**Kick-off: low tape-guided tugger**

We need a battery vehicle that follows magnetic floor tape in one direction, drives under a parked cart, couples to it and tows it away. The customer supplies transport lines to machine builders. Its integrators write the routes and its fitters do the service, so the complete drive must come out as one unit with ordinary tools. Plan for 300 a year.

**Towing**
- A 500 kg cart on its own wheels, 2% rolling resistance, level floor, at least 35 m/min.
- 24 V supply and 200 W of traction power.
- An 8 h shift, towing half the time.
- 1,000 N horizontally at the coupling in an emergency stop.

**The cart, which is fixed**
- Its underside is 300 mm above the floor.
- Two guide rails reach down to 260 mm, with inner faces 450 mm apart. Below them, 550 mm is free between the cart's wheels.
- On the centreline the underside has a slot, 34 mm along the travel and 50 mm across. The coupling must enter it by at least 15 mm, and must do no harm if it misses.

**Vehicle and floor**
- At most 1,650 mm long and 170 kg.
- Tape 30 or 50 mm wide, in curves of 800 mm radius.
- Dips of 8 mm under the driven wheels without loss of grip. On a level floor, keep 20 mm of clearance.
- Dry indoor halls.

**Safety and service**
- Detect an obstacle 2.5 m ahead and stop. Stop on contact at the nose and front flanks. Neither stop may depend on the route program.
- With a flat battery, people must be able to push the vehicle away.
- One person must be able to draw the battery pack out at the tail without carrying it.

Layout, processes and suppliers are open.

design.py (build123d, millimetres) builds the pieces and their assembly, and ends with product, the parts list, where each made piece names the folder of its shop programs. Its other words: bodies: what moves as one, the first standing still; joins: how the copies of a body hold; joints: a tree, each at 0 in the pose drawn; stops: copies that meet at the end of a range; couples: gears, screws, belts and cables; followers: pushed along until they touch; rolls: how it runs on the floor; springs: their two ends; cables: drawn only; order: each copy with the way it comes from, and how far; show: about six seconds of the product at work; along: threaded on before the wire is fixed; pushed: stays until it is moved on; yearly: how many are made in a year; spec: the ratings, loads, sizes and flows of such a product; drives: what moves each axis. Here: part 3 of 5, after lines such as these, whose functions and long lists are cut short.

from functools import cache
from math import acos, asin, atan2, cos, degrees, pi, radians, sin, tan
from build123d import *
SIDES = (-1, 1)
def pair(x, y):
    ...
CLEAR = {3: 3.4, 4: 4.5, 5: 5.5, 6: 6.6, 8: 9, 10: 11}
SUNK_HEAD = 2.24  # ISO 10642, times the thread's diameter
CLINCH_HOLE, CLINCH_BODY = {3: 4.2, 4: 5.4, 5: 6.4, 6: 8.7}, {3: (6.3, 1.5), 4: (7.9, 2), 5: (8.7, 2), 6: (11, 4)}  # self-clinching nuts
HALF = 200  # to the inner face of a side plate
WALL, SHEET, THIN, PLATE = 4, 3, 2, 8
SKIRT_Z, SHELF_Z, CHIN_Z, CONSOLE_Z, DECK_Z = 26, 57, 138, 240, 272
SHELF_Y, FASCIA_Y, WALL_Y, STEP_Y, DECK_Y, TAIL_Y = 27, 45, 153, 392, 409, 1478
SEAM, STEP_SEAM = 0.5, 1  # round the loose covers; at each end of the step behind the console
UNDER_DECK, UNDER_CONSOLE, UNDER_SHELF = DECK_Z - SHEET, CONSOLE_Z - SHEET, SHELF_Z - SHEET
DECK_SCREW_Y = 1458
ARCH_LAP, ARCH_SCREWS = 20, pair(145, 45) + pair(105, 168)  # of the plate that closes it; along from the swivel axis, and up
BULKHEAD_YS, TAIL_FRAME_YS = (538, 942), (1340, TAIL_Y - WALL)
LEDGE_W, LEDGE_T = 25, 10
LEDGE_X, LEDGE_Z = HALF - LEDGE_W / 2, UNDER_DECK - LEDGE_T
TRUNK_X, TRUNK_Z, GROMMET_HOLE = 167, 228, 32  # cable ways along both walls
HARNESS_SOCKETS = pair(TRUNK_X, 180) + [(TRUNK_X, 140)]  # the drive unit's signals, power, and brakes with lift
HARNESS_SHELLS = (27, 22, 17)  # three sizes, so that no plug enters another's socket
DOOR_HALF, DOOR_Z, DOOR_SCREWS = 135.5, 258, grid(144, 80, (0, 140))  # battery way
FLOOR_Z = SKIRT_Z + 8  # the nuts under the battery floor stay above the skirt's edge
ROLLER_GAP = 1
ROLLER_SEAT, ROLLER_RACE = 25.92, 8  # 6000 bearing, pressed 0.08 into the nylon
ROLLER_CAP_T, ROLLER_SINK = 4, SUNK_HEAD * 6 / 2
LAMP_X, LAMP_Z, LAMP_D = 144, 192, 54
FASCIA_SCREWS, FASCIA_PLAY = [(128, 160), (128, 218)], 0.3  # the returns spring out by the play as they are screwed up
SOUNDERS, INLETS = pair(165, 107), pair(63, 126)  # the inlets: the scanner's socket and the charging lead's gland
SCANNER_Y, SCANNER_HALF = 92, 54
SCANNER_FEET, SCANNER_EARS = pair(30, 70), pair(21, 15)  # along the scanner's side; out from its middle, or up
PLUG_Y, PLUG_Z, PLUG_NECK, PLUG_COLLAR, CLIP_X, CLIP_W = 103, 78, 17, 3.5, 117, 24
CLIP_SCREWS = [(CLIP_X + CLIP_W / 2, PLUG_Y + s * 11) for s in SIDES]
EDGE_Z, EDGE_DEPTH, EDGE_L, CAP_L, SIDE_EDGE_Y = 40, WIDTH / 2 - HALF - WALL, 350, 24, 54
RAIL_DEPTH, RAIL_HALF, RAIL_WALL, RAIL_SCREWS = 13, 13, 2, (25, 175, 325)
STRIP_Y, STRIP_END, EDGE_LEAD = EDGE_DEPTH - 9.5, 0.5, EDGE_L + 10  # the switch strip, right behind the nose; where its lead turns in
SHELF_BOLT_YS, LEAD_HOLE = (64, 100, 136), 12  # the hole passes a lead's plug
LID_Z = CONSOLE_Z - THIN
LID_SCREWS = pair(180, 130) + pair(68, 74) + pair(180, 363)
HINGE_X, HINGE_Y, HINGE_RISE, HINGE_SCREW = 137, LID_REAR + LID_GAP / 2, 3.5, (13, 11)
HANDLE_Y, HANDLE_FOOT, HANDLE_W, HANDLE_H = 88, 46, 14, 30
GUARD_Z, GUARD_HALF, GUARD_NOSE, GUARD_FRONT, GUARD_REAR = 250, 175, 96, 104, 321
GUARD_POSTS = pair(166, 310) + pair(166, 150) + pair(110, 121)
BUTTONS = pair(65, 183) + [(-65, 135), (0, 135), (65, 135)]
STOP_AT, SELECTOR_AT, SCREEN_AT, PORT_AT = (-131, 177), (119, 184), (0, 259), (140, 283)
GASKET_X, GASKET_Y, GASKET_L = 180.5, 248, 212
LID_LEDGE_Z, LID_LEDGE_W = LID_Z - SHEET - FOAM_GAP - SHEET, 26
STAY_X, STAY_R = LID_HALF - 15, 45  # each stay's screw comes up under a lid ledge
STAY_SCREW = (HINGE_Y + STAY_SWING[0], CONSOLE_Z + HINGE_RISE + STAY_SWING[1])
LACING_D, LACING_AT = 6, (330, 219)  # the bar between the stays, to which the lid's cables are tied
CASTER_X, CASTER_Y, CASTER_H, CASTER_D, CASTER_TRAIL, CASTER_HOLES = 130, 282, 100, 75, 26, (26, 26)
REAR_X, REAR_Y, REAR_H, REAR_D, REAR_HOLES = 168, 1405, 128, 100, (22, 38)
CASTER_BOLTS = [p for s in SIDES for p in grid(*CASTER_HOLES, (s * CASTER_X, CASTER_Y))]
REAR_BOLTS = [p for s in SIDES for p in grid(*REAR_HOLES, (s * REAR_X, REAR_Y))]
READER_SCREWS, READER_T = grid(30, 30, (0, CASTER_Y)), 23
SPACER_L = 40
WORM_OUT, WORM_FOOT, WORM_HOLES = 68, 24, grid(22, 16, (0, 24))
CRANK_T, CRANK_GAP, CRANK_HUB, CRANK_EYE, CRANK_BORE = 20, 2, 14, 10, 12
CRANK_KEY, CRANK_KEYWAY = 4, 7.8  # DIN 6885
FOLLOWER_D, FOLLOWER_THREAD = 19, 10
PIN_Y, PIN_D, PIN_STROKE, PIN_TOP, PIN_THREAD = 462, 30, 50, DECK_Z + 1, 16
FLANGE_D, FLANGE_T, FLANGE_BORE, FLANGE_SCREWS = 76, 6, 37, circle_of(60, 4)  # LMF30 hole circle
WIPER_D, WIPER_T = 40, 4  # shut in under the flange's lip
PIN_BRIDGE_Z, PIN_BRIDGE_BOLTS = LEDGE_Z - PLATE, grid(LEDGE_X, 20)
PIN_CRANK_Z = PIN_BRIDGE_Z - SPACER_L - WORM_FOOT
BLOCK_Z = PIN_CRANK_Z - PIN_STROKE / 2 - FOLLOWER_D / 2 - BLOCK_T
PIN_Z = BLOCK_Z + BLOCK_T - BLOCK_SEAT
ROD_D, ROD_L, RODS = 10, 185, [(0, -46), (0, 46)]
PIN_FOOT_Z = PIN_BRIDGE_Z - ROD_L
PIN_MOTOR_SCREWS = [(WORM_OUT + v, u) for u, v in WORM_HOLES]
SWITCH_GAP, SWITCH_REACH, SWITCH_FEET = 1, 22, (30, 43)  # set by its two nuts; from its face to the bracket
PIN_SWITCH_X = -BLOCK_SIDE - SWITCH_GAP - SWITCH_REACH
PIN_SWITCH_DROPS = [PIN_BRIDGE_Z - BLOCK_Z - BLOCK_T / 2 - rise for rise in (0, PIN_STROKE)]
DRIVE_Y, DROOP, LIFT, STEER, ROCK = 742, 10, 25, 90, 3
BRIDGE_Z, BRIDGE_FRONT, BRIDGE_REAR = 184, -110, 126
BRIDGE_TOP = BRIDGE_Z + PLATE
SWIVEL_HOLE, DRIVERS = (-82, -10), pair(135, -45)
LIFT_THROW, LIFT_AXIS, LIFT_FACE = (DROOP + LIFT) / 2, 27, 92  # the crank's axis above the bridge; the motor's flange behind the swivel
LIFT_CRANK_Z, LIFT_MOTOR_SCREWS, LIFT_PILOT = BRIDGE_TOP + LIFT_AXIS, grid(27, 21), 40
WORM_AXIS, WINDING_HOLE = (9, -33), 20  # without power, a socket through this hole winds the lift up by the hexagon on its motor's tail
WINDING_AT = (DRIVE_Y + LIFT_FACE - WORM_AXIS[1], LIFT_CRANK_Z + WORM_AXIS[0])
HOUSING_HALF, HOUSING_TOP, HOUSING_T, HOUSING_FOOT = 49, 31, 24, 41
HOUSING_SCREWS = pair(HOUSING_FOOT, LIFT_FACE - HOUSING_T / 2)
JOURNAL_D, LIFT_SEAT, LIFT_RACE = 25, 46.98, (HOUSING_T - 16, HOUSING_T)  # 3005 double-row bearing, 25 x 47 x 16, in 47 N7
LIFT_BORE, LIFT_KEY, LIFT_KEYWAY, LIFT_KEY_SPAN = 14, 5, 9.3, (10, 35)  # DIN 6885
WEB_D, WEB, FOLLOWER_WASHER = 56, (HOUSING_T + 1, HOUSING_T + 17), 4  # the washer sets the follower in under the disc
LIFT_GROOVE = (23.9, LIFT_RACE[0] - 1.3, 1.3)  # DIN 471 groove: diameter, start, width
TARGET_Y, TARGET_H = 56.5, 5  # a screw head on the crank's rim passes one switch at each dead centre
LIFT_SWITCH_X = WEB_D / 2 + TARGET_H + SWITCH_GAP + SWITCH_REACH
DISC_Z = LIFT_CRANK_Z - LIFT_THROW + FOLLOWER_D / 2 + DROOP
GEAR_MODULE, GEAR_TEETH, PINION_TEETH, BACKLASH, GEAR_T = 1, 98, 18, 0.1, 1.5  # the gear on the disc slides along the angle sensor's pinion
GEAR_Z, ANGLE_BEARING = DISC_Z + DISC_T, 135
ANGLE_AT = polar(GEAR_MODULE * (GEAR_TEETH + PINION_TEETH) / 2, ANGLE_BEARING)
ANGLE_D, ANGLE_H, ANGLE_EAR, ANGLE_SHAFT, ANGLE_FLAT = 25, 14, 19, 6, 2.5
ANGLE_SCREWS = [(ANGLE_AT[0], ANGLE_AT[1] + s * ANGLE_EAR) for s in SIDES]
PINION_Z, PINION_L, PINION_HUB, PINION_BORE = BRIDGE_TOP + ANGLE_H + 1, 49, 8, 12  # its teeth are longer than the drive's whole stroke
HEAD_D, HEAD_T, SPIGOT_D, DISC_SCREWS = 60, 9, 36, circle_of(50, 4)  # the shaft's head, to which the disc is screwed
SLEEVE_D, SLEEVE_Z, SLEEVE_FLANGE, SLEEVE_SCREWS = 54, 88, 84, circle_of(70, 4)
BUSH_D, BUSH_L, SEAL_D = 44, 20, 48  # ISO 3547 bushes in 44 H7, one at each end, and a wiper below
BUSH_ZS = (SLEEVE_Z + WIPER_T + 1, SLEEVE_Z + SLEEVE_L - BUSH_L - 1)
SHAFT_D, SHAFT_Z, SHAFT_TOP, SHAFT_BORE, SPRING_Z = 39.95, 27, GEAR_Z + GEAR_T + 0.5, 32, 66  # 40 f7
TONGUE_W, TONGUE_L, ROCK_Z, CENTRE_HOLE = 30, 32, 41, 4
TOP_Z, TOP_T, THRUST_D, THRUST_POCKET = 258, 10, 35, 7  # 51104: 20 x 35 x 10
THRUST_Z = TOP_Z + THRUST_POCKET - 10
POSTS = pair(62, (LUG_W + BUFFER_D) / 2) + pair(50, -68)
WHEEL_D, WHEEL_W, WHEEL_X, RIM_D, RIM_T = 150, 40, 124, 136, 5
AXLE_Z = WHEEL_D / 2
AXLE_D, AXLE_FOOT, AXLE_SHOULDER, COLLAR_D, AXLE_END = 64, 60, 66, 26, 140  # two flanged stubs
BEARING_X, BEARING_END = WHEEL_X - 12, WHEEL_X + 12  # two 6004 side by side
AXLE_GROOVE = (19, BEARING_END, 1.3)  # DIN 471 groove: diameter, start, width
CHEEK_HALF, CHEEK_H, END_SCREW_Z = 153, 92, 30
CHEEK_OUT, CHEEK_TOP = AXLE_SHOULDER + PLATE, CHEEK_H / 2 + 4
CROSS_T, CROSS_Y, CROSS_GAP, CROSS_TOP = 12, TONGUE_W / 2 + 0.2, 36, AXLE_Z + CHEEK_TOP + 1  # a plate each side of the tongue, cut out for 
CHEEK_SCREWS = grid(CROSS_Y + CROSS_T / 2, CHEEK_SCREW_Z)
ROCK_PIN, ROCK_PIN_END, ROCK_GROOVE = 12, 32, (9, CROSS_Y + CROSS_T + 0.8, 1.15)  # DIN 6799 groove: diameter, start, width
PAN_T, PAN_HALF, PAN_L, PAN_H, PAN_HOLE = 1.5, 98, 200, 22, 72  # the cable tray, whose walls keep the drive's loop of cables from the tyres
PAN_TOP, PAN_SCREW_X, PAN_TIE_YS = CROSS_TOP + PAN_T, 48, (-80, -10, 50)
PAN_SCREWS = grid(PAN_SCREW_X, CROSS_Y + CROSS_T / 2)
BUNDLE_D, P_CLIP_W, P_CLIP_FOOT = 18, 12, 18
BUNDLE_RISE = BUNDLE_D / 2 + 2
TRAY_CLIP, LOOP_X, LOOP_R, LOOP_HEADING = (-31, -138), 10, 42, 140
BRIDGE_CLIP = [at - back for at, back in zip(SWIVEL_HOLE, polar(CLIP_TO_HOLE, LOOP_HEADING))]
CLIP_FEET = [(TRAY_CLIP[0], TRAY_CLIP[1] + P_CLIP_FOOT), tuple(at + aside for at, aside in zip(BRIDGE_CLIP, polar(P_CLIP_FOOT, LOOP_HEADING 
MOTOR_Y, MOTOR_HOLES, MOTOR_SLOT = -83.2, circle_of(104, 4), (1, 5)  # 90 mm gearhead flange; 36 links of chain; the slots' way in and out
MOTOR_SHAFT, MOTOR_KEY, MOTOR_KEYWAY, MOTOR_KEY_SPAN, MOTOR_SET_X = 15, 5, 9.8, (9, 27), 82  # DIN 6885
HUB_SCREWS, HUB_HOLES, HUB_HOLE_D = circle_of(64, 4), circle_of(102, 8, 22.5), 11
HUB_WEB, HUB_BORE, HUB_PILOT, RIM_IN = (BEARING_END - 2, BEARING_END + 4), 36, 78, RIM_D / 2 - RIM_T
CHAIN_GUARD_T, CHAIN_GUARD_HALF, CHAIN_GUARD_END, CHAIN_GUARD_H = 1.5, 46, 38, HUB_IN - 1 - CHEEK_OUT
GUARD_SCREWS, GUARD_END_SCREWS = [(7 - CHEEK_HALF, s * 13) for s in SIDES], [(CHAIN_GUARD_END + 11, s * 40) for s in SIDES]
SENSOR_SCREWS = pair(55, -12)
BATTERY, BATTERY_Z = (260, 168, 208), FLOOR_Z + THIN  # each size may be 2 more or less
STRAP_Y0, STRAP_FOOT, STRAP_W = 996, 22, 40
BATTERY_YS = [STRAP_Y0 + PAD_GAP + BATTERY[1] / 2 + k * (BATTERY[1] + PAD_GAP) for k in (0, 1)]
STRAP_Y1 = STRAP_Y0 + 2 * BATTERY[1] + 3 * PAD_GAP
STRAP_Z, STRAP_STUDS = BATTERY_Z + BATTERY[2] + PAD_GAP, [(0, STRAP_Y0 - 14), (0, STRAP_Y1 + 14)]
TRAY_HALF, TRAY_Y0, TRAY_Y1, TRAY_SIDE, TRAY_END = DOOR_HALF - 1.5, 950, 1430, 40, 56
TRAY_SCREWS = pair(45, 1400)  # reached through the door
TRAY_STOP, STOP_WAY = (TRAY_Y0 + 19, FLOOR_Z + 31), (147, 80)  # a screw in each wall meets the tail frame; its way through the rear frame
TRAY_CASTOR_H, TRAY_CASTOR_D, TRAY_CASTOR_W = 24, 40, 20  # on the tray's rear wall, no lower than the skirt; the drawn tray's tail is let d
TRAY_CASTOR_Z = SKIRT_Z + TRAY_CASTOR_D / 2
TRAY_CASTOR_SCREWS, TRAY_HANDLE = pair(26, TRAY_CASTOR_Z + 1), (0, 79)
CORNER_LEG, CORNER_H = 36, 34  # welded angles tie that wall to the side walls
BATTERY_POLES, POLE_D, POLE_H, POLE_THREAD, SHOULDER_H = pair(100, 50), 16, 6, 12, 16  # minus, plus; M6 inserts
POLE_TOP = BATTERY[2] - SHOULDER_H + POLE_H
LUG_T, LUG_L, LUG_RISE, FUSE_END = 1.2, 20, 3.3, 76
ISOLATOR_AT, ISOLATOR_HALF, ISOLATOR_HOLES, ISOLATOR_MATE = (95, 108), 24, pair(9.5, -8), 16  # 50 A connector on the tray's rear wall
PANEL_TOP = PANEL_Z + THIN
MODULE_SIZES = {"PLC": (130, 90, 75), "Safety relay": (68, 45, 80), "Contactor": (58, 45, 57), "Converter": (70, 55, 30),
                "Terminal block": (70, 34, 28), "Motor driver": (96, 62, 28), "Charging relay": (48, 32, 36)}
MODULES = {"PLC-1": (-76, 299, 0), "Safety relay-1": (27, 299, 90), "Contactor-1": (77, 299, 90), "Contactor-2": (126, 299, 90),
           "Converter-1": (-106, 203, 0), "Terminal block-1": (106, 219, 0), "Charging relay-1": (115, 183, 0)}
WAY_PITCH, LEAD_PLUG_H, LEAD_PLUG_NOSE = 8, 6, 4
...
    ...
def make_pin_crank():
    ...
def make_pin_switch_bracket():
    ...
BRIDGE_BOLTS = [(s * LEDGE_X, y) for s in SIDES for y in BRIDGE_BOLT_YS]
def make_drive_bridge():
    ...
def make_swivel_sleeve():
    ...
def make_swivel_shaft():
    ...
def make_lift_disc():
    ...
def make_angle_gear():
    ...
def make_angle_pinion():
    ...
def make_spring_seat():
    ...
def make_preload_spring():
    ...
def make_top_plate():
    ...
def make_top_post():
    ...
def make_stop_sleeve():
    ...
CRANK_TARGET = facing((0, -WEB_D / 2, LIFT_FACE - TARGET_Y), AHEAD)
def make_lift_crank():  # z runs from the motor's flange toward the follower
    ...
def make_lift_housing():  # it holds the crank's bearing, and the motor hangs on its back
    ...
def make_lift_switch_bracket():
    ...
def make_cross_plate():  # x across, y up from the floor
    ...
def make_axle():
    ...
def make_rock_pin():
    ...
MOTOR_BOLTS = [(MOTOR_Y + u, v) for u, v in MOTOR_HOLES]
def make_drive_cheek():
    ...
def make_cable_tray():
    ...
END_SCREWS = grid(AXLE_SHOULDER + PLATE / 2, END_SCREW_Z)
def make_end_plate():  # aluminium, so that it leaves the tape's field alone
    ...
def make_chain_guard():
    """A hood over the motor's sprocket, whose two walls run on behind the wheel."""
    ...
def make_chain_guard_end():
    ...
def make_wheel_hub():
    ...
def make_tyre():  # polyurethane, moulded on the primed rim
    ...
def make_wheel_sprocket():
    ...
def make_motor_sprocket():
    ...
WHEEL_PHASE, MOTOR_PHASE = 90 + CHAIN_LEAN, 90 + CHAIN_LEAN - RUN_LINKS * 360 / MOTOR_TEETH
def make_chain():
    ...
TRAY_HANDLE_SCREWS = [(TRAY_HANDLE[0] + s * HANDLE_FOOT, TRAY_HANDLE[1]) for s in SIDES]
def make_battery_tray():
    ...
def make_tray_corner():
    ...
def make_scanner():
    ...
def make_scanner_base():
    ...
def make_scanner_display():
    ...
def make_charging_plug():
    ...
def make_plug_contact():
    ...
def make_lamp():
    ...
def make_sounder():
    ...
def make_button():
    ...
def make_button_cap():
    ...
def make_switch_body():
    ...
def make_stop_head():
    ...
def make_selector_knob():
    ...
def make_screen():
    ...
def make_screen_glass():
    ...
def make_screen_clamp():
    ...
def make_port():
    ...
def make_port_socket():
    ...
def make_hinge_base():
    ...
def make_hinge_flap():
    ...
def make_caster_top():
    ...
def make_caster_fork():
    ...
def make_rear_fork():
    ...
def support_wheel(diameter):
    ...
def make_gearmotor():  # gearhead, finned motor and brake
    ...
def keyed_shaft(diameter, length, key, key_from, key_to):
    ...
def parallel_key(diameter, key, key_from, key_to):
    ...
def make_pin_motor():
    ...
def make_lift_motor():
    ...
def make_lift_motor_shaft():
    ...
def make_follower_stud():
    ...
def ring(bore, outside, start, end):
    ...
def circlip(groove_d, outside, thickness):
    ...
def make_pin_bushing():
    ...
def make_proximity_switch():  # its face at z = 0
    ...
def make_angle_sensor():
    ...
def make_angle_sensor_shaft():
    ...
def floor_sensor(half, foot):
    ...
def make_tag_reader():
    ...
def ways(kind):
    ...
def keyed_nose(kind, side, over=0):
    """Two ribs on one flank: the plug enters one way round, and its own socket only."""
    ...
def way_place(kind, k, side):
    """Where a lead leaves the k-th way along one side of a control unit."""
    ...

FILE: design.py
def make_module(kind):
    """A control unit on two screw feet, with a coded socket along each side; contactors and the charging relay have screw terminals"""
    (w, d, h), plugged, last = MODULE_SIZES[kind], (kind, 1) in ROW_CODES, ways(kind) // 2
    shelf = h - 8 - LEAD_PLUG_H * plugged
    spot = lambda k, side: tuple(way_place(kind, k, side).position)[:2]
    with BuildPart() as unit:
        pad(mirrored((d / 2, 0), (d / 2, shelf), (d / 2 - 11, shelf), (d / 2 - 11, h, 1)), -w / 2, w / 2, Plane.YZ)
        block(-w / 2 - 10.5, w / 2 + 10.5, -8, 8, 0, 3, 3)
        rounds(CLEAR[4], 0, 3, module_feet(kind, 0, 0, 0), mode=CUT)
        for side in SIDES:
            if plugged:
                pad(Pos(*spot(0, side)) * keyed_nose(kind, side), shelf - LEAD_PLUG_NOSE, shelf, mode=CUT)
            else:
                rounds(4.5, shelf - 2, shelf, [spot(k, side) for k in range(-last, last + 1)], mode=CUT)
    return unit.part


def make_row_plug(name):  # one way for each lead, whatever the number of its cores
    kind, side = ROW_PLUGS[name]
    half, last = ways(kind) * WAY_PITCH / 2, ways(kind) // 2
    with BuildPart() as plug:
        block(-half, half, -4.5, 4.5, -LEAD_PLUG_H, 0)
        pad(keyed_nose(kind, side, 0.01), 0.5 - LEAD_PLUG_H - LEAD_PLUG_NOSE, -LEAD_PLUG_H)
        rounds(3, -2, 0, [(WAY_PITCH * k, 0) for k in range(-last, last + 1)], mode=CUT)
    return plug.part


def round_socket(d, behind):
    """A keyed panel socket with a thread for its nut behind and one for the plug's ring in front"""
    with BuildPart() as socket:
        hexagon(d + 5, 0, 3)
        rounds(d, -behind, 13)
        rounds(d - 4, 4, 13, mode=CUT)
        block(-0.7, 0.7, d / 2 - 3, d / 2 - 1, 4, 13)
    return socket.part


def round_plug(d):
    r = d / 2
    with BuildPart() as plug:
        turned([(0, 5), (r - 2.1, 5, 0.5), (r - 2.1, 13), (r, 13), (r, 5), (r + 2, 5, 0.5), (r + 2, 18, 1), (r, 18), (r, ROUND_PLUG_L, 1.5), (0, ROUND_PLUG_L)])
        block(-0.8, 0.8, r - 3.1, r - 1, 5, 13, mode=CUT)
    return plug.part


def make_battery():
    w, d, h = BATTERY
    with BuildPart() as battery:
        block(-w / 2, w / 2, -d / 2, d / 2, 0, h, 6)
        chamfer(battery.faces().filter_by(Axis.Z).edges(), 2)
        for side in SIDES:
            block(side * 76, side * w, -d, d, h - SHOULDER_H, h, mode=CUT)
        rounds(POLE_D, h - SHOULDER_H, POLE_TOP, BATTERY_POLES)
        rounds(6, POLE_TOP - POLE_THREAD, POLE_TOP, BATTERY_POLES, mode=CUT)
    return battery.part


def terminal_tab(length):
    """The eye that lies on a battery post, at z = 0, and its tongue along +y."""
    rounds(13, 0, LUG_T)
    block(-LUG_RISE, LUG_RISE, 0, length, 0, LUG_T)
    rounds(6.4, 0, LUG_T, mode=CUT)


def make_cable_lug():
    with BuildPart() as lug:
        terminal_tab(LUG_L)
        rounds(2 * LUG_RISE - 0.2, -LUG_L, -LUG_L / 2, [(0, LUG_RISE)], FRONT)
    return lug.part


def make_fuse_holder():  # screwed straight to a post, it lies on the block's shoulder
    start = LUG_L + 5
    with BuildPart() as holder:
        terminal_tab(start)
        block(-11, 11, start, FUSE_END, -POLE_H, 14, 3)
    return holder.part


def make_terminal_boot():  # it grips the post, and covers screw and lug
    r = POLE_D / 2
    with BuildPart() as boot:
        turned([(0, -POLE_H), (r + 3, -POLE_H), (r + 3, 10, -2), (0, 10)])
        block(-6.5, 6.5, 0, LUG_L + 4.5, -POLE_H, 9)
        rounds(POLE_D - 0.2, -POLE_H, 8, mode=CUT)
        block(-3.5, 3.5, 0, LUG_L + 4.5, -POLE_H, 7, mode=CUT)
    return boot.part


def isolator_tongue(tight=0):
    half, low, high = 15 + tight, 3 - tight, 13 + tight
    return outline((-half, low), (half, low), (half, high, 3), (-half, high))


def make_battery_socket():  # the half that is screwed to the tray, mouth up
    with BuildPart() as socket:
        block(-18, 18, -ISOLATOR_HALF, ISOLATOR_HALF, 0, 16, 2)
        pad(isolator_tongue(), -ISOLATOR_HALF, ISOLATOR_MATE - ISOLATOR_HALF, FRONT, CUT)
        rounds(3.6, 0, 16, ISOLATOR_HOLES, mode=CUT)
    return socket.part


def make_battery_plug():  # the free half on the vehicle's leads, with a ring to pull it by
    with BuildPart() as plug:
        block(-18, 18, ISOLATOR_HALF, ISOLATOR_HALF + 32, 0, 16, 2)
        pad(isolator_tongue(0.01), -ISOLATOR_HALF, ISOLATOR_MATE - 0.5 - ISOLATOR_HALF, FRONT)
        pad(outline((ISOLATOR_HALF, 16), (ISOLATOR_HALF + 32, 16), (ISOLATOR_HALF + 32, 44, -12), (ISOLATOR_HALF, 44, -12)), -6, 6, Plane.YZ)
        rounds(22, -6, 6, [(ISOLATOR_HALF + 16, 29)], Plane.YZ, CUT)
    return plug.part


def grommet(wall, hole=GROMMET_HOLE):
    r = hole / 2
    with BuildPart() as piece:
        turned([(r - 2, -2), (r + 2, -2), (r + 2, 0), (r, 0), (r, wall), (r + 0.8, wall), (r, wall + 2), (r - 2, wall + 2)])
    return piece.part


def make_blanking_plug():
    r = WINDING_HOLE / 2
    with BuildPart() as piece:
        turned([(0, -1.5), (r + 2, -1.5, 0.8), (r + 2, 0), (r, 0), (r, WALL), (r + 0.8, WALL), (r, WALL + 2), (r - 2, WALL + 2), (r - 2, 0), (0, 0)])
    return piece.part


def make_lead_bush():
    with BuildPart() as bush:
        turned([(2.4, -1), (LEAD_HOLE / 2 + 0.8, -1), (LEAD_HOLE / 2 + 0.8, 0), (LEAD_HOLE / 2 + 0.2, 0), (LEAD_HOLE / 2 + 0.2, WALL, 0.4), (2.4, WALL)])
    return bush.part


def make_gland():
    with BuildPart() as gland:
        turned([(0, -8), (6, -8), (6, 5.5), (8.3, 5.5), (8.3, 17), (6, 22), (0, 22)])
        hexagon(15, 0, 3.5)
        rounds(6.5, -8, 22, mode=CUT)
    return gland.part


def make_swivel_bush():
    r = BUSH_D / 2 + 0.02
    with BuildPart() as bush:
        turned([(20, 0, 0.4), (r, 0, 0.7), (r, BUSH_L, 0.7), (20, BUSH_L, 0.4)])
    return bush.part


def make_rock_clip():
    with BuildPart() as clip:
        add(ring(ROCK_GROOVE[0], 18.5, 0, 1.1))
        block(0, 10, -3.8, 3.8, 0, 1.1, mode=CUT)
    return clip.part


def make_p_clip():
    half = P_CLIP_W / 2
    with BuildPart() as clip:
        rounds(BUNDLE_D + 4, -half, half, [(0, BUNDLE_RISE)], Plane.YZ)
        block(-half, half, 0, P_CLIP_FOOT + 6, 0, 2)
        rounds(BUNDLE_D, -half, half, [(0, BUNDLE_RISE)], Plane.YZ, CUT)
        rounds(CLEAR[4], 0, 2, [(0, P_CLIP_FOOT)], mode=CUT)
    return clip.part


def clinch_nut(thread):
    across, height = CLINCH_BODY[thread]
    with BuildPart() as piece:
        rounds(across, 0, height)
        rounds(CLINCH_HOLE[thread], -0.9, 0)
        rounds(thread, -0.9, height, mode=CUT)
    return piece.part


def make_strap_nut():
    with BuildPart() as piece:
        hexagon(8, 0, 4.7)
        rounds(7.2, 4.7, 6.2)
        rounds(5, 0, 6.2, mode=CUT)
    return piece.part


def make_stud():
    with BuildPart() as stud:
        turned([(0, 0), (2.5, 0), (2.5, 12, 0.6), (0, 12)])
    return stud.part


def nut(thread, across, height):
    with BuildPart() as piece:
        hexagon(across, 0, height)
        rounds(thread, 0, height, mode=CUT)
    return piece.part


@cache
def screw(name):
    """An ISO screw by its name; it bears on z = 0 and points to -z."""
    kind, size = name.split()
    d, length = map(float, size.strip("M").split("x"))
    r, tip = d / 2, min(0.12 * d, 0.6)
    cap = {3: 5.5, 4: 7, 5: 8.5, 6: 10, 8: 13}.get(d, 5.5) / 2
    dome = {3: 5.7, 4: 7.6, 5: 9.5, 6: 10.5, 8: 14, 10: 17.5}.get(d, 5.5) / 2
    head = {"ISO4762": [(r, 0), (cap, 0), (cap, d, 0.1 * d), (0, d)],
            "ISO7380": [(r, 0), (dome, 0), (dome, 0.08 * d), (0.85 * dome, 0.3 * d), (0.42 * dome, 0.55 * d), (0, 0.55 * d)],
            "ISO10642": [(r, r - SUNK_HEAD * r), (SUNK_HEAD * r, 0), (0, 0)],
            "ISO4026": [(r, 0), (0, 0)],
            "TAPPING": [(r, 0), (dome, 0), (dome, 2.4, 0.9), (0, 2.4)]}[kind]
    with BuildPart() as piece:
        turned([(0, -length), (r, -length, tip), *head])
        hexagon(0.8 * d if kind == "ISO4762" else 0.5 * d, head[-1][1] - 0.45 * d, head[-1][1], CUT)
    return piece.part


# All screws of the castors, the tow pin, the lift and the drive go in with medium thread locker, and so do the followers' studs.
SCREWS = {
    "Caster bolt": "ISO4762 M8x12", "Rear wheel bolt": "ISO4762 M8x12", "Reader screw": "ISO4762 M6x70", "Roller screw": "ISO10642 M6x25",
    "Deck screw": "ISO10642 M4x10", "Door screw": "ISO7380 M4x6", "Fascia screw": "ISO7380 M4x6", "Shelf bolt": "ISO4762 M4x10",
    "Rail screw": "ISO7380 M4x6", "Scanner foot screw": "ISO4762 M5x8", "Scanner ear screw": "ISO4762 M4x8", "Clip screw": "TAPPING 2.9x9.5",
    "Lid screw": "ISO7380 M3x5", "Hinge base screw": "ISO7380 M3x5", "Hinge flap screw": "ISO7380 M3x8", "Handle screw": "ISO7380 M4x12",
    "Guard screw": "ISO7380 M4x8", "Stay screw": "ISO4762 M4x16", "Flange screw": "ISO10642 M5x25", "Pin screw": "ISO4762 M8x20",
    "Rod screw": "ISO4762 M6x16", "Foot screw": "ISO4762 M6x12", "Pin motor screw": "ISO4762 M6x60", "Crank set screw": "ISO4026 M5x8",
    "Bracket screw": "ISO4762 M5x10", "Pin bridge bolt": "ISO4762 M8x16", "Bridge bolt": "ISO4762 M8x16", "Sleeve screw": "ISO7380 M6x16",
    "Lift motor screw": "ISO4762 M6x35", "Housing screw": "ISO10642 M8x25", "Disc screw": "ISO7380 M5x16", "Post screw": "ISO7380 M10x20",
    "Top plate screw": "ISO10642 M8x60",  # threaded to the head: it takes hold before the spring presses, and lets it out again
    "Driver screw": "ISO4762 M4x10", "Cheek screw": "ISO7380 M6x25", "Motor screw": "ISO7380 M8x20", "Sprocket set screw": "ISO4026 M5x8",
    "Hub screw": "ISO7380 M6x12", "Chain guard screw": "ISO7380 M4x8", "End plate screw": "ISO7380 M4x10", "Sensor screw": "ISO4762 M4x25",
    "Cable tray screw": "ISO7380 M4x8", "Cable clip screw": "ISO7380 M4x6", "Tray screw": "ISO4762 M6x10", "Tray stop screw": "ISO4762 M6x16",
    "Tray castor screw": "ISO7380 M4x8", "Tray handle screw": "ISO7380 M4x10", "Terminal screw": "ISO4762 M6x10",
    "Target screw": "ISO4762 M5x8", "Angle sensor screw": "ISO4762 M4x10", "Pinion set screw": "ISO4026 M3x4", "Bridge clip screw": "ISO7380 M4x8",
    "Battery plug screw": "ISO4762 M3x20", "Panel screw": "ISO4762 M5x20", "Module screw": "ISO4762 M4x8", "Board screw": "ISO7380 M3x6",
    "Arch screw": "ISO7380 M4x6",
}


def screws(name, places):
    return [place * screw(SCREWS[name]) for place in places]


def level(spots, z, way=UP, y=0):
    """Places at height z, facing up or down, y further back."""
    return [facing((u, v + y, z), way) for u, v in spots]


def on(base, spots, z):
    return [base * Pos(u, v, z) for u, v in spots]


def each(piece, places):
    return [place * piece for place in places]


# ---------------------------------------------------------------- places

FLIP = Rot(180, 0, 0)
PIN, DRIVE = Pos(0, PIN_Y, 0), Pos(0, DRIVE_Y, 0)
HALVES = [DRIVE * Pos(0, 0, AXLE_Z) * Rot(0, 0, turn) * Plane.YZ.location for turn in (0, 180)]  # right, left
ROCK_AXIS = DRIVE * Plane((0, 0, ROCK_Z), UP, AHEAD).location
MOTORS = [half * Pos(MOTOR_Y, 0, 0) for half in HALVES]
SPROCKETS = [motor * Rot(0, 0, MOTOR_PHASE) for motor in MOTORS]
WHEELS = [half * Rot(0, 0, WHEEL_PHASE) for half in HALVES]
ENDS = [DRIVE * Pos(0, 0, AXLE_Z) * Rot(0, 0, turn) * FRONT.offset(CHEEK_HALF).location for turn in (0, 180)]  # front, rear
PIN_MOTOR = PIN * Plane((WORM_OUT, 0, PIN_CRANK_Z), ASTERN, LEFT).location
LIFT_MOTOR = DRIVE * Plane((0, LIFT_FACE, LIFT_CRANK_Z), RIGHT, AHEAD).location
CRANKS = PIN_CRANK, LIFT_CRANK = PIN_MOTOR * Rot(0, 0, 90), LIFT_MOTOR * Rot(0, 0, -90)
FOLLOWERS = [PIN_CRANK * Pos(PIN_STROKE / 2, 0, CRANK_GAP + CRANK_T), LIFT_CRANK * Pos(LIFT_THROW, 0, WEB[1] + FOLLOWER_WASHER)]
BRACKETS = [PIN * Pos(PIN_SWITCH_X, 0, PIN_BRIDGE_Z) * Rot(0, 180, 0),  # pin; lift crank parked, and at its top
            *[DRIVE * Pos(s * LIFT_SWITCH_X, TARGET_Y, BRIDGE_TOP) * Rot(0, 0, 90 - 90 * s) for s in SIDES]]
SWITCHES = [bracket * facing((0, 0, z), LEFT) for bracket, heights in zip(BRACKETS, (PIN_SWITCH_DROPS, [LIFT_AXIS], [LIFT_AXIS])) for z in heights]
ANGLE_SENSOR = DRIVE * Pos(*ANGLE_AT, BRIDGE_TOP)
MESH_OFFSET = ANGLE_BEARING % (360 / GEAR_TEETH)  # how far the line of centres lies past a gap of the gear
PINION_TURN = Rot(0, 0, ANGLE_BEARING + 180 + (180 + MESH_OFFSET * GEAR_TEETH) / PINION_TEETH)
PINION = DRIVE * Pos(*ANGLE_AT, PINION_Z) * PINION_TURN
CABLE_CLIPS = [DRIVE * Pos(*TRAY_CLIP, PAN_TOP), DRIVE * Pos(*BRIDGE_CLIP, BRIDGE_Z) * Rot(0, 0, LOOP_HEADING + 180) * FLIP]
EDGES = [Plane((-EDGE_L / 2, EDGE_DEPTH, EDGE_Z), UP, RIGHT).location,  # front, left, right
         Plane((-HALF - WALL, SIDE_EDGE_Y, EDGE_Z), DOWN, ASTERN).location, Plane((HALF + WALL, SIDE_EDGE_Y, EDGE_Z), UP, ASTERN).location]
SCANNER = Pos(0, SCANNER_Y, SHELF_Z)
SCANNER_SIDES = [SCANNER * Rot(0, 0, turn) for turn in (90, -90)]

LAMPS = [facet_plane(side, LAMP_X, LAMP_Z, 0.4).location for side in SIDES]
HORNS = [facing((x, WALL_Y, z), AHEAD) for x, z in SOUNDERS]
SCANNER_INLET, CHARGING_INLET = [facing((x, WALL_Y, z), AHEAD) for x, z in INLETS]
HARNESS = [facing((x, BULKHEAD_YS[0] + WALL, z), ASTERN) for x, z in HARNESS_SOCKETS]
CONTROLS = level(BUTTONS + [STOP_AT, SELECTOR_AT], CONSOLE_Z)
HINGES = [Pos(s * HINGE_X, HINGE_Y, CONSOLE_Z + HINGE_RISE) for s in SIDES]
CASTERS = [Pos(s * CASTER_X, CASTER_Y, 0) for s in SIDES]
PLUG = facing((CLIP_X, PLUG_Y, PLUG_Z), RIGHT)
TRUNKS = [(s * TRUNK_X, y, TRUNK_Z) for y in BULKHEAD_YS + TAIL_FRAME_YS[:1] for s in SIDES]
UNITS = {name: Pos(x, y, PANEL_TOP) * Rot(0, 0, turn) for name, (x, y, turn) in MODULES.items()}
UNITS |= {f"Motor driver-{k + 1}": DRIVE * Pos(x, y, BRIDGE_TOP) * Rot(0, 0, 90 * SIDES[k]) for k, (x, y) in enumerate(DRIVERS)}
BATTERIES = [Pos(0, y, BATTERY_Z) * Rot(0, 0, turn) for y, turn in zip(BATTERY_YS, (180, 0))]  # the posts lie far apart, at the pack's corners
TERMINALS = [place * Pos(*spot, POLE_TOP) * Rot(0, 0, turn)  # the pack's minus, the series link's two ends, the pack's plus
             for place, turns in zip(BATTERIES, ((180, 180), (180, 0))) for spot, turn in zip(BATTERY_POLES, turns)]
LUGS, FUSE = TERMINALS[:1] + TERMINALS[2:], TERMINALS[1]
PADS = [*[Pos(0, y, STRAP_Z) * FLIP for y in BATTERY_YS],  # two above; then before, behind and between
        *[Plane((0, y, BATTERY_Z + BATTERY[2] / 2), RIGHT, way).location
          for y, way in ((STRAP_Y0, ASTERN), (STRAP_Y1, AHEAD), (BATTERY_YS[0] + BATTERY[1] / 2, ASTERN))]]
TRAY_STOPS = [facing((s * (TRAY_HALF - THIN), *TRAY_STOP), (-s, 0, 0)) for s in SIDES]
TRAY_CORNERS = [Pos(s * (TRAY_HALF - THIN), TRAY_Y1 - THIN, FLOOR_Z + TRAY_SIDE - CORNER_H / 2) * Rot(0, 90 - 90 * s, 0) for s in SIDES]
TRAY_WHEEL = facing((0, TRAY_Y1 + TRAY_CASTOR_H, TRAY_CASTOR_Z), RIGHT)
ISOLATOR = Plane((ISOLATOR_AT[0], TRAY_Y1, ISOLATOR_AT[1]), LEFT, ASTERN).location


def on_tray_wall(x, z, out=0):
    return Plane((x, TRAY_Y1 + out, z), RIGHT, ASTERN).location


def socket_nut(k):
    return Pos(0, 0, -WALL - 4) * nut(HARNESS_SHELLS[k], HARNESS_SHELLS[k] + 5, 4)


def units_of(kind):
    return [unit for unit in UNITS if unit[:-2] == kind]


def row_plugs(name):
    kind, side = ROW_PLUGS[name]
    return each(make_row_plug(name), [UNITS[unit] * way_place(kind, 0, side) for unit in units_of(kind)])


if __name__ == "__main__":
    handle, spacer, button_cap, switch_body = make_handle(), make_spacer(), make_button_cap(), make_switch_body()
    panel_nut, clinch_m4, key_span = nut(22, 27, 4), clinch_nut(4), (CRANK_GAP + 2, CRANK_GAP + CRANK_T - 2)
    assembly = Compound(children=[
        *each(make_side_plate(), [Pos(-HALF - WALL, 0, 0), Pos(HALF, 0, 0)]),  # Side plate
        Pos(0, WALL_Y, 0) * make_front_wall(),  # Front wall-1
        Pos(0, 0, CHIN_Z) * make_chin(),  # Chin-1
        Pos(0, 0, 0) * make_nose_top(),  # Nose top-1
        *each(make_lid_ledge(), level(pair(HALF - LID_LEDGE_W / 2, GASKET_Y), LID_LEDGE_Z)),  # Lid ledge
        Pos(0, 0, CASTER_H) * make_caster_plate(),  # Caster plate-1
        *each(make_bulkhead(), [Pos(0, y, 0) for y in BULKHEAD_YS]),  # Bulkhead
        Pos(0, TAIL_FRAME_YS[0], 0) * make_rear_frame(),  # Rear frame-1
        Pos(0, TAIL_FRAME_YS[1], 0) * make_tail_frame(),  # Tail frame-1
        Pos(0, 0, FLOOR_Z - SHEET) * make_battery_floor(),  # Battery floor-1
        *each(clinch_nut(6), level(TRAY_SCREWS, FLOOR_Z - SHEET, DOWN)),  # Floor nut
        *each(make_tray_guide(), [Pos(x, 0, FLOOR_Z) for x in (-DOOR_HALF - THIN, DOOR_HALF)]),  # Tray guide
        *each(make_wheel_pad(), [Pos(-REAR_X, REAR_Y, REAR_H + PLATE) * Rot(0, 180, 0), Pos(REAR_X, REAR_Y, REAR_H)]),  # Wheel pad
        *each(make_deck_ledge(), [Pos(s * LEDGE_X, 0, LEDGE_Z + LEDGE_T / 2) * Rot(0, 90 - 90 * s, 0) for s in SIDES]),  # Deck ledge
        *each(make_bridge_ledge(), [Pos(s * LEDGE_X, DRIVE_Y, BRIDGE_TOP + LEDGE_T / 2) for s in SIDES]),  # Bridge ledge
        Pos(0, TAIL_FRAME_YS[1] - LEDGE_W / 2, LEDGE_Z + LEDGE_T / 2) * make_tail_ledge(),  # Tail ledge-1
        *each(grommet(WALL), [facing(point, ASTERN) for point in TRUNKS]),  # Grommet
        *each(make_blanking_plug(), [facing((s * (HALF + WALL), *WINDING_AT), (-s, 0, 0)) for s in SIDES]),  # Blanking plug
        HARNESS[0] * round_socket(HARNESS_SHELLS[0], HARNESS_BACK),  # Signal socket-1
        HARNESS[0] * socket_nut(0),  # Signal nut-1
        HARNESS[0] * round_plug(HARNESS_SHELLS[0]),  # Signal plug-1
        HARNESS[1] * round_socket(HARNESS_SHELLS[1], HARNESS_BACK),  # Harness socket-1
        HARNESS[1] * socket_nut(1),  # Socket nut-1
        HARNESS[1] * round_plug(HARNESS_SHELLS[1]),  # Harness plug-1
        HARNESS[2] * round_socket(HARNESS_SHELLS[2], HARNESS_BACK),  # Brake socket-1
        HARNESS[2] * socket_nut(2),  # Brake nut-1
        HARNESS[2] * round_plug(HARNESS_SHELLS[2]),  # Brake plug-1

        Pos(0, 0, UNDER_DECK) * make_deck(),  # Deck-1
        *screws("Deck screw", [Pos(0, DECK_SCREW_Y, DECK_Z)]),  # Deck screw
        *each(make_roller_post(), level(ROLLERS, DECK_Z)),  # Roller post
        *each(ring(10, 15.1, 0, ROLLER_RACE), level(ROLLERS, DECK_Z + ROLLER_GAP)),  # Roller inner ring
        *each(ring(15.2, 26, 0, ROLLER_RACE), level(ROLLERS, DECK_Z + ROLLER_GAP)),  # Roller outer ring
        *each(make_guide_roller(), level(ROLLERS, DECK_Z + ROLLER_GAP)),  # Guide roller
        *each(make_roller_cap(), level(ROLLERS, DECK_Z + ROLLER_GAP + ROLLER_RACE)),  # Roller cap
        *screws("Roller screw", level(ROLLERS, DECK_Z + ROLLER_GAP + ROLLER_RACE + ROLLER_CAP_T)),  # Roller screw
        Pos(0, TAIL_Y, 0) * make_battery_door(),  # Battery door-1
        *screws("Door screw", [facing((x, TAIL_Y + THIN, z), ASTERN) for x, z in DOOR_SCREWS]),  # Door screw
        *each(make_arch_plate(), [Pos(-HALF - WALL - THIN, DRIVE_Y, 0), Pos(HALF + WALL, DRIVE_Y, 0)]),  # Arch plate
        *screws("Arch screw", [facing((s * (HALF + WALL + THIN), DRIVE_Y + along, z), (s, 0, 0)) for s in SIDES for along, z in ARCH_SCREWS]),  # Arch screw

        *each(make_caster_top(), CASTERS),  # Caster top
        *each(make_caster_fork(), CASTERS),  # Caster fork
        *each(support_wheel(CASTER_D), [place * facing((0, CASTER_TRAIL, CASTER_D / 2), RIGHT) for place in CASTERS]),  # Caster wheel
        *screws("Caster bolt", level(CASTER_BOLTS, CASTER_H - 3, DOWN)),  # Caster bolt
        *each(make_rear_fork(), level(pair(REAR_X, REAR_Y), 0)),  # Rear fork
        *each(support_wheel(REAR_D), [facing((s * REAR_X, REAR_Y, REAR_D / 2), RIGHT) for s in SIDES]),  # Rear wheel
        *screws("Rear wheel bolt", level(REAR_BOLTS, REAR_H - 3, DOWN)),  # Rear wheel bolt
        *each(spacer, level(READER_SCREWS, CASTER_H - SPACER_L) + on(PIN, PIN_MOTOR_SCREWS, PIN_BRIDGE_Z - SPACER_L)),  # Spacer
        Pos(0, CASTER_Y, CASTER_H - SPACER_L - READER_T) * make_tag_reader(),  # Tag reader-1
        *screws("Reader screw", level(READER_SCREWS, CASTER_H - SPACER_L - READER_T, DOWN)),  # Reader screw

        Pos(0, 0, 0) * make_fascia(),  # Fascia-1
        *screws("Fascia screw", [facing((s * (HALF - FASCIA_PLAY - THIN), y, z), (-s, 0, 0)) for s in SIDES for y, z in FASCIA_SCREWS]),  # Fascia screw
        *each(make_lamp(), LAMPS),  # Lamp
        *each(make_sounder(), HORNS),  # Sounder
        *each(panel_nut, [place * Pos(0, 0, -THIN - 4) for place in LAMPS + CONTROLS] + [place * Pos(0, 0, -SHEET - 4) for place in HORNS]),  # Panel nut
        SCANNER_INLET * round_socket(12, INLET_BACK),  # Scanner socket-1
        SCANNER_INLET * round_plug(12),  # Scanner plug-1
        CHARGING_INLET * make_gland(),  # Gland-1
        *each(nut(12, 18, 6), [place * Pos(0, 0, -SHEET - 6) for place in (SCANNER_INLET, CHARGING_INLET)]),  # Gland nut

        Pos(0, 0, UNDER_SHELF) * make_shelf(),  # Shelf-1
        Pos(0, 0, 0) * make_bumper_frame(),  # Bumper frame-1
        *screws("Shelf bolt", [facing((s * (HALF - SEAM - WALL), y, EDGE_Z), (-s, 0, 0)) for s in SIDES for y in SHELF_BOLT_YS]),  # Shelf bolt
        *each(make_lead_bush(), [edge * facing((0, -WALL, EDGE_LEAD), ASTERN) for edge in EDGES]),  # Lead bush
        *each(make_edge_rail(), EDGES),  # Edge rail
        *screws("Rail screw", [edge * facing((0, RAIL_WALL, along), ASTERN) for edge in EDGES for along in RAIL_SCREWS]),  # Rail screw
        *each(make_edge_profile(), EDGES),  # Edge profile
        *each(make_switch_strip(), EDGES),  # Switch strip
        *each(make_edge_cap(), [edge * end for edge in EDGES for end in (Rot(0, 180, 0), Pos(0, 0, EDGE_L))]),  # Edge cap
        SCANNER * make_scanner(),  # Scanner-1
        SCANNER * make_scanner_base(),  # Scanner base-1
        SCANNER * make_scanner_display(),  # Scanner display-1
        *each(make_scanner_bracket(), SCANNER_SIDES),  # Scanner bracket
        *screws("Scanner ear screw", [side * facing((along, SCANNER_HALF + THIN, z), ASTERN) for side in SCANNER_SIDES for along, z in SCANNER_EARS]),  # Scanner ear screw
        *screws("Scanner foot screw", level(SCANNER_FOOT_SCREWS, SHELF_Z + THIN)),  # Scanner foot screw
        *each(clinch_nut(5), level(SCANNER_FOOT_SCREWS, UNDER_SHELF, DOWN)),  # Shelf nut
        Pos(CLIP_X, PLUG_Y, SHELF_Z) * make_plug_clip(),  # Plug clip-1
        *screws("Clip screw", level(CLIP_SCREWS, UNDER_SHELF, DOWN)),  # Clip screw
        PLUG * make_charging_plug(),  # Charging plug-1
        PLUG * make_plug_contact(),  # Plug contact-1

        *each(make_lid_gasket(), level(pair(GASKET_X, GASKET_Y), LID_LEDGE_Z + SHEET)),  # Lid gasket
        Pos(0, 0, LID_Z) * make_lid(),  # Lid-1
        Pos(0, 0, LID_Z - SHEET) * make_lid_frame(),  # Lid frame-1
        *each(clinch_m4, level(LID_HANDLE_SCREWS, LID_Z - SHEET, DOWN)),  # Lid frame nut
        *each(make_lid_stay(), [Pos(-STAY_X, 0, 0), Pos(STAY_X - WALL, 0, 0)]),  # Lid stay
        facing((0, *LACING_AT), RIGHT) * make_lacing_bar(),  # Lacing bar-1
        *screws("Stay screw", [facing((s * (STAY_X - WALL), *STAY_SCREW), (-s, 0, 0)) for s in SIDES]),  # Stay screw
        *screws("Lid screw", level(LID_SCREWS, CONSOLE_Z)),  # Lid screw
        *each(make_hinge_base(), HINGES),  # Hinge base
        *each(make_hinge_flap(), HINGES),  # Hinge flap
        *screws("Hinge base screw", level(hinge_screws(1), CONSOLE_Z + 2)),  # Hinge base screw
        *screws("Hinge flap screw", level(hinge_screws(-1), CONSOLE_Z + 2)),  # Hinge flap screw
        *each(handle, [Pos(0, HANDLE_Y, CONSOLE_Z), on_tray_wall(*TRAY_HANDLE)]),  # Handle
        *screws("Handle screw", level(LID_HANDLE_SCREWS, CONSOLE_Z + 5)),  # Handle screw
        *each(ring(4, 7.1, 0, GUARD_Z - LID_Z), level(GUARD_POSTS, LID_Z)),  # Guard post
        Pos(0, 0, GUARD_Z) * make_guard_plate(),  # Guard plate-1
        *screws("Guard screw", level(GUARD_POSTS, GUARD_Z + THIN)),  # Guard screw
        *each(make_button(), CONTROLS[:5]),  # Button
        CONTROLS[0] * button_cap,  # Start cap-1
        *each(button_cap, CONTROLS[1:5]),  # Button cap
        CONTROLS[5] * switch_body,  # Emergency stop-1
        CONTROLS[5] * make_stop_head(),  # Stop head-1
        CONTROLS[6] * switch_body,  # Main switch-1
        CONTROLS[6] * Rot(0, 0, -40) * make_selector_knob(),  # Main switch knob-1
        Pos(*SCREEN_AT, CONSOLE_Z) * make_screen(),  # Screen-1
        Pos(*SCREEN_AT, CONSOLE_Z) * make_screen_glass(),  # Screen glass-1
        *each(make_screen_clamp(), [Pos(*SCREEN_AT, CONSOLE_Z) * Rot(0, 0, turn) for turn in (0, 180)]),  # Screen clamp
        Pos(*PORT_AT, CONSOLE_Z) * make_port(),  # Port-1
        Pos(*PORT_AT, CONSOLE_Z) * make_port_socket(),  # Port socket-1

        PIN * Pos(0, 0, PIN_BRIDGE_Z) * make_pin_bridge(),  # Pin bridge-1
        *screws("Pin bridge bolt", level(PIN_BRIDGE_BOLTS, PIN_BRIDGE_Z, DOWN, PIN_Y)),  # Pin bridge bolt
        PIN * Pos(0, 0, LEDGE_Z) * make_pin_bushing(),  # Pin bushing-1
        PIN * Pos(0, 0, UNDER_DECK) * make_pin_flange(),  # Pin flange-1
        PIN * Pos(0, 0, UNDER_DECK) * ring(PIN_D - 0.4, WIPER_D + 0.2, 0, WIPER_T),  # Wiper-1
        *screws("Flange screw", on(PIN, FLANGE_SCREWS, UNDER_DECK + FLANGE_T)),  # Flange screw
        PIN * Pos(0, 0, PIN_Z) * make_tow_pin(),  # Tow pin-1
        PIN * Pos(0, 0, BLOCK_Z) * make_pin_block(),  # Pin block-1
        *screws("Pin screw", [PIN * Pos(0, 0, BLOCK_Z) * FLIP]),  # Pin screw
        *each(make_guide_rod(), on(PIN, RODS, PIN_FOOT_Z)),  # Guide rod
        *screws("Rod screw", on(PIN, RODS, LEDGE_Z)),  # Rod screw
        *each(make_pin_spring(), on(PIN, RODS, PIN_FOOT_Z)),  # Pin spring
        PIN * Pos(0, 0, PIN_FOOT_Z - WALL) * make_pin_foot(),  # Pin foot-1
        *screws("Foot screw", level(RODS, PIN_FOOT_Z - WALL, DOWN, PIN_Y)),  # Foot screw
        PIN_MOTOR * make_pin_motor(),  # Pin motor-1
        *screws("Pin motor screw", on(PIN, PIN_MOTOR_SCREWS, LEDGE_Z)),  # Pin motor screw
        PIN_CRANK * Rot(0, 0, 90) * keyed_shaft(CRANK_BORE, CRANK_GAP + CRANK_T, CRANK_KEY, *key_span),  # Pin motor shaft-1
        PIN_CRANK * Rot(0, 0, 90) * parallel_key(CRANK_BORE, CRANK_KEY, *key_span),  # Crank key-1
        PIN_CRANK * Pos(0, 0, CRANK_GAP) * make_pin_crank(),  # Pin crank-1
        *screws("Crank set screw", [PIN_CRANK * facing((-CRANK_BORE / 2 - 7.99, 0, CRANK_GAP + CRANK_T / 2), LEFT)]),  # Crank set screw
        BRACKETS[0] * make_pin_switch_bracket(),  # Pin switch bracket-1

        LIFT_MOTOR * make_lift_housing(),  # Lift housing-1
        *screws("Housing screw", level(HOUSING_SCREWS, BRIDGE_Z, DOWN, DRIVE_Y)),  # Housing screw
        LIFT_MOTOR * make_lift_motor(),  # Lift motor-1
        *screws("Lift motor screw", on(LIFT_MOTOR, LIFT_MOTOR_SCREWS, HOUSING_T)),  # Lift motor screw
        LIFT_CRANK * Rot(0, 0, 90) * make_lift_motor_shaft(),  # Lift motor shaft-1
        LIFT_CRANK * Rot(0, 0, 90) * parallel_key(LIFT_BORE, LIFT_KEY, *LIFT_KEY_SPAN),  # Lift key-1
        LIFT_CRANK * make_lift_crank(),  # Lift crank-1
        *screws("Target screw", [LIFT_CRANK * CRANK_TARGET]),  # Target screw
        LIFT_CRANK * ring(JOURNAL_D, 32, *LIFT_RACE),  # Lift inner ring-1
        LIFT_MOTOR * ring(32.1, 47, *LIFT_RACE),  # Lift outer ring-1
        LIFT_CRANK * Pos(0, 0, LIFT_RACE[0] - 1.2) * circlip(LIFT_GROOVE[0], 30, 1.2),  # Lift circlip-1
        FOLLOWERS[1] * ring(8.1, 14, -FOLLOWER_WASHER, 0),  # Follower washer-1
        *each(make_lift_switch_bracket(), BRACKETS[1:]),  # Lift switch bracket
        *each(make_follower_stud(), FOLLOWERS),  # Follower stud
        *each(ring(10.05, FOLLOWER_D, 0.65, 11.55), FOLLOWERS),  # Follower roller
        *screws("Bracket screw", [bracket * Pos(x, 0, SHEET) for bracket in BRACKETS for x in SWITCH_FEET]),  # Bracket screw
        *each(make_proximity_switch(), [place * Pos(0, 0, SWITCH_REACH) for place in SWITCHES]),  # Proximity switch
        *each(nut(8, 13, 4), [place * Pos(0, 0, z) for z in (0, -SHEET - 4) for place in SWITCHES]),  # Switch nut

        DRIVE * Pos(0, 0, BRIDGE_Z) * make_drive_bridge(),  # Drive bridge-1
        *screws("Bridge bolt", level(BRIDGE_BOLTS, BRIDGE_Z, DOWN, DRIVE_Y)),  # Bridge bolt
        DRIVE * Pos(*SWIVEL_HOLE, BRIDGE_TOP) * FLIP * grommet(PLATE),  # Swivel grommet-1
        DRIVE * Pos(0, 0, SLEEVE_Z) * make_swivel_sleeve(),  # Swivel sleeve-1
        *each(make_swivel_bush(), [DRIVE * Pos(0, 0, z) for z in BUSH_ZS]),  # Swivel bush
        DRIVE * Pos(0, 0, SLEEVE_Z) * ring(SHAFT_D - 0.35, SEAL_D + 0.2, 0, WIPER_T),  # Swivel wiper-1
        *screws("Sleeve screw", level(SLEEVE_SCREWS, BRIDGE_Z - PLATE, DOWN, DRIVE_Y)),  # Sleeve screw
        DRIVE * Pos(0, 0, SHAFT_Z) * make_swivel_shaft(),  # Swivel shaft-1
        DRIVE * Pos(0, 0, DISC_Z) * make_lift_disc(),  # Lift disc-1
        DRIVE * Pos(0, 0, GEAR_Z) * make_angle_gear(),  # Angle gear-1
        *screws("Disc screw", on(DRIVE, DISC_SCREWS, GEAR_Z + GEAR_T)),  # Disc screw
        ANGLE_SENSOR * make_angle_sensor(),  # Angle sensor-1
        ANGLE_SENSOR * PINION_TURN * make_angle_sensor_shaft(),  # Angle sensor shaft-1
        *screws("Angle sensor screw", on(DRIVE, ANGLE_SCREWS, BRIDGE_TOP + 3)),  # Angle sensor screw
        PINION * make_angle_pinion(),  # Angle pinion-1
        *screws("Pinion set screw", [PINION * facing((ANGLE_FLAT + 4, 0, PINION_HUB / 2), RIGHT)]),  # Pinion set screw
        DRIVE * Pos(0, 0, SPRING_Z) * make_preload_spring(),  # Preload spring-1
        DRIVE * Pos(0, 0, THRUST_Z) * make_spring_seat(),  # Spring seat-1
        DRIVE * Pos(0, 0, THRUST_Z) * ring(20, THRUST_D - 0.2, 0, 7),  # Thrust race-1
        DRIVE * Pos(0, 0, THRUST_Z) * ring(21, THRUST_D, 7, 10),  # Thrust washer-1
        *each(make_top_post(), on(DRIVE, POSTS, BRIDGE_TOP)),  # Top post
        *screws("Post screw", level(POSTS, BRIDGE_Z, DOWN, DRIVE_Y)),  # Post screw
        *each(make_stop_sleeve(), on(DRIVE, POSTS[:2], BRIDGE_TOP)),  # Stop sleeve
        DRIVE * Pos(0, 0, TOP_Z) * make_top_plate(),  # Top plate-1
        *screws("Top plate screw", on(DRIVE, POSTS, TOP_Z + TOP_T)),  # Top plate screw
        *each(make_module("Motor driver"), [UNITS["Motor driver-1"], UNITS["Motor driver-2"]]),  # Motor driver
        *screws("Driver screw", on(DRIVE, DRIVER_SCREWS, BRIDGE_TOP + 3)),  # Driver screw

        *each(make_cross_plate(), [DRIVE * Rot(0, 0, turn) * FRONT.offset(CROSS_Y).location for turn in (0, 180)]),  # Cross plate
        *each(make_axle(), HALVES),  # Axle
        ROCK_AXIS * make_rock_pin(),  # Rock pin-1
        *each(make_rock_clip(), [ROCK_AXIS * Rot(turn, 0, 0) * Pos(0, 0, ROCK_GROOVE[1]) for turn in (0, 180)]),  # Rock clip
        *each(make_drive_cheek(), [half * Pos(0, 0, AXLE_SHOULDER) for half in HALVES]),  # Drive cheek
        *screws("Cheek screw", [place for half in HALVES for place in on(half, CHEEK_SCREWS, CHEEK_OUT)]),  # Cheek screw
        *each(make_gearmotor(), [motor * Pos(0, 0, AXLE_SHOULDER) for motor in MOTORS]),  # Gearmotor
        *screws("Motor screw", [place for half in HALVES for place in on(half, MOTOR_BOLTS, CHEEK_OUT)]),  # Motor screw
        *each(keyed_shaft(MOTOR_SHAFT, MOTOR_KEY_SPAN[1] + 3, MOTOR_KEY, *MOTOR_KEY_SPAN), [place * Pos(0, 0, AXLE_SHOULDER) for place in SPROCKETS]),  # Gearmotor shaft
        *each(parallel_key(MOTOR_SHAFT, MOTOR_KEY, *MOTOR_KEY_SPAN), [place * Pos(0, 0, AXLE_SHOULDER) for place in SPROCKETS]),  # Motor key
        *each(make_motor_sprocket(), SPROCKETS),  # Motor sprocket
        *screws("Sprocket set screw", [place * facing((0, MOTOR_SHAFT / 2 + 7.99, MOTOR_SET_X), ASTERN) for place in SPROCKETS]),  # Sprocket set screw
        *each(make_chain(), HALVES),  # Chain
        *each(make_wheel_sprocket(), WHEELS),  # Wheel sprocket
        *each(make_wheel_hub(), WHEELS),  # Wheel hub
        *each(make_tyre(), WHEELS),  # Tyre
        *screws("Hub screw", [place for wheel in WHEELS for place in on(wheel, HUB_SCREWS, HUB_WEB[1])]),  # Hub screw
        *each(ring(20, 27, 0, 12), [half * Pos(0, 0, x) for half in HALVES for x in (BEARING_X, WHEEL_X)]),  # Wheel inner ring
        *each(ring(27.1, 42, 0, 12), [half * Pos(0, 0, x) for half in HALVES for x in (BEARING_X, WHEEL_X)]),  # Wheel outer ring
        *each(circlip(AXLE_GROOVE[0], 23.6, 1.2), [half * Pos(0, 0, AXLE_GROOVE[1]) for half in HALVES]),  # Wheel circlip
        *each(make_chain_guard(), [half * Pos(0, 0, CHEEK_OUT) for half in HALVES]),  # Chain guard

        *each(make_chain_guard_end(), [half * Pos(0, 0, CHEEK_OUT) for half in HALVES]),  # Chain guard end
        *screws("Chain guard screw", [place for half in HALVES for place in on(half, GUARD_END_SCREWS + GUARD_SCREWS, CHEEK_OUT + CHAIN_GUARD_T)]),  # Chain guard screw
        *each(make_end_plate(), ENDS),  # End plate
        *screws("End plate screw", [place for end in ENDS for place in on(end, END_SCREWS, SHEET)]),  # End plate screw
        ENDS[0] * Pos(0, 0, SHEET) * floor_sensor(65, -50),  # Guide sensor-1
        ENDS[1] * Pos(0, 0, SHEET) * floor_sensor(63, -46),  # Landmark sensor-1
        *screws("Sensor screw", [place for end in ENDS for place in on(end, SENSOR_SCREWS, SHEET + 17)]),  # Sensor screw
        *each(clinch_m4, [place * FLIP for end in ENDS for place in on(end, SENSOR_SCREWS, 0)]),  # End plate nut
        DRIVE * Pos(0, 0, CROSS_TOP) * make_cable_tray(),  # Cable tray-1
        *screws("Cable tray screw", on(DRIVE, PAN_SCREWS, PAN_TOP)),  # Cable tray screw
        DRIVE * Pos(*CLIP_FEET[0], CROSS_TOP) * FLIP * clinch_m4,  # Cable tray nut-1
        DRIVE * Pos(0, 0, PAN_TOP) * FLIP * grommet(PAN_T, PAN_HOLE),  # Tray grommet-1
        *each(make_p_clip(), CABLE_CLIPS),  # Cable clip
        *screws("Cable clip screw", [CABLE_CLIPS[0] * Pos(0, P_CLIP_FOOT, 2)]),  # Cable clip screw
        *screws("Bridge clip screw", [CABLE_CLIPS[1] * Pos(0, P_CLIP_FOOT, 2)]),  # Bridge clip screw

        Pos(0, 0, 0) * make_battery_tray(),  # Battery tray-1
        *each(make_tray_corner(), TRAY_CORNERS),  # Tray corner
        *screws("Tray screw", level(TRAY_SCREWS, BATTERY_Z)),  # Tray screw
        *screws("Tray handle screw", [on_tray_wall(x, z, 5) for x, z in TRAY_HANDLE_SCREWS]),  # Tray handle screw
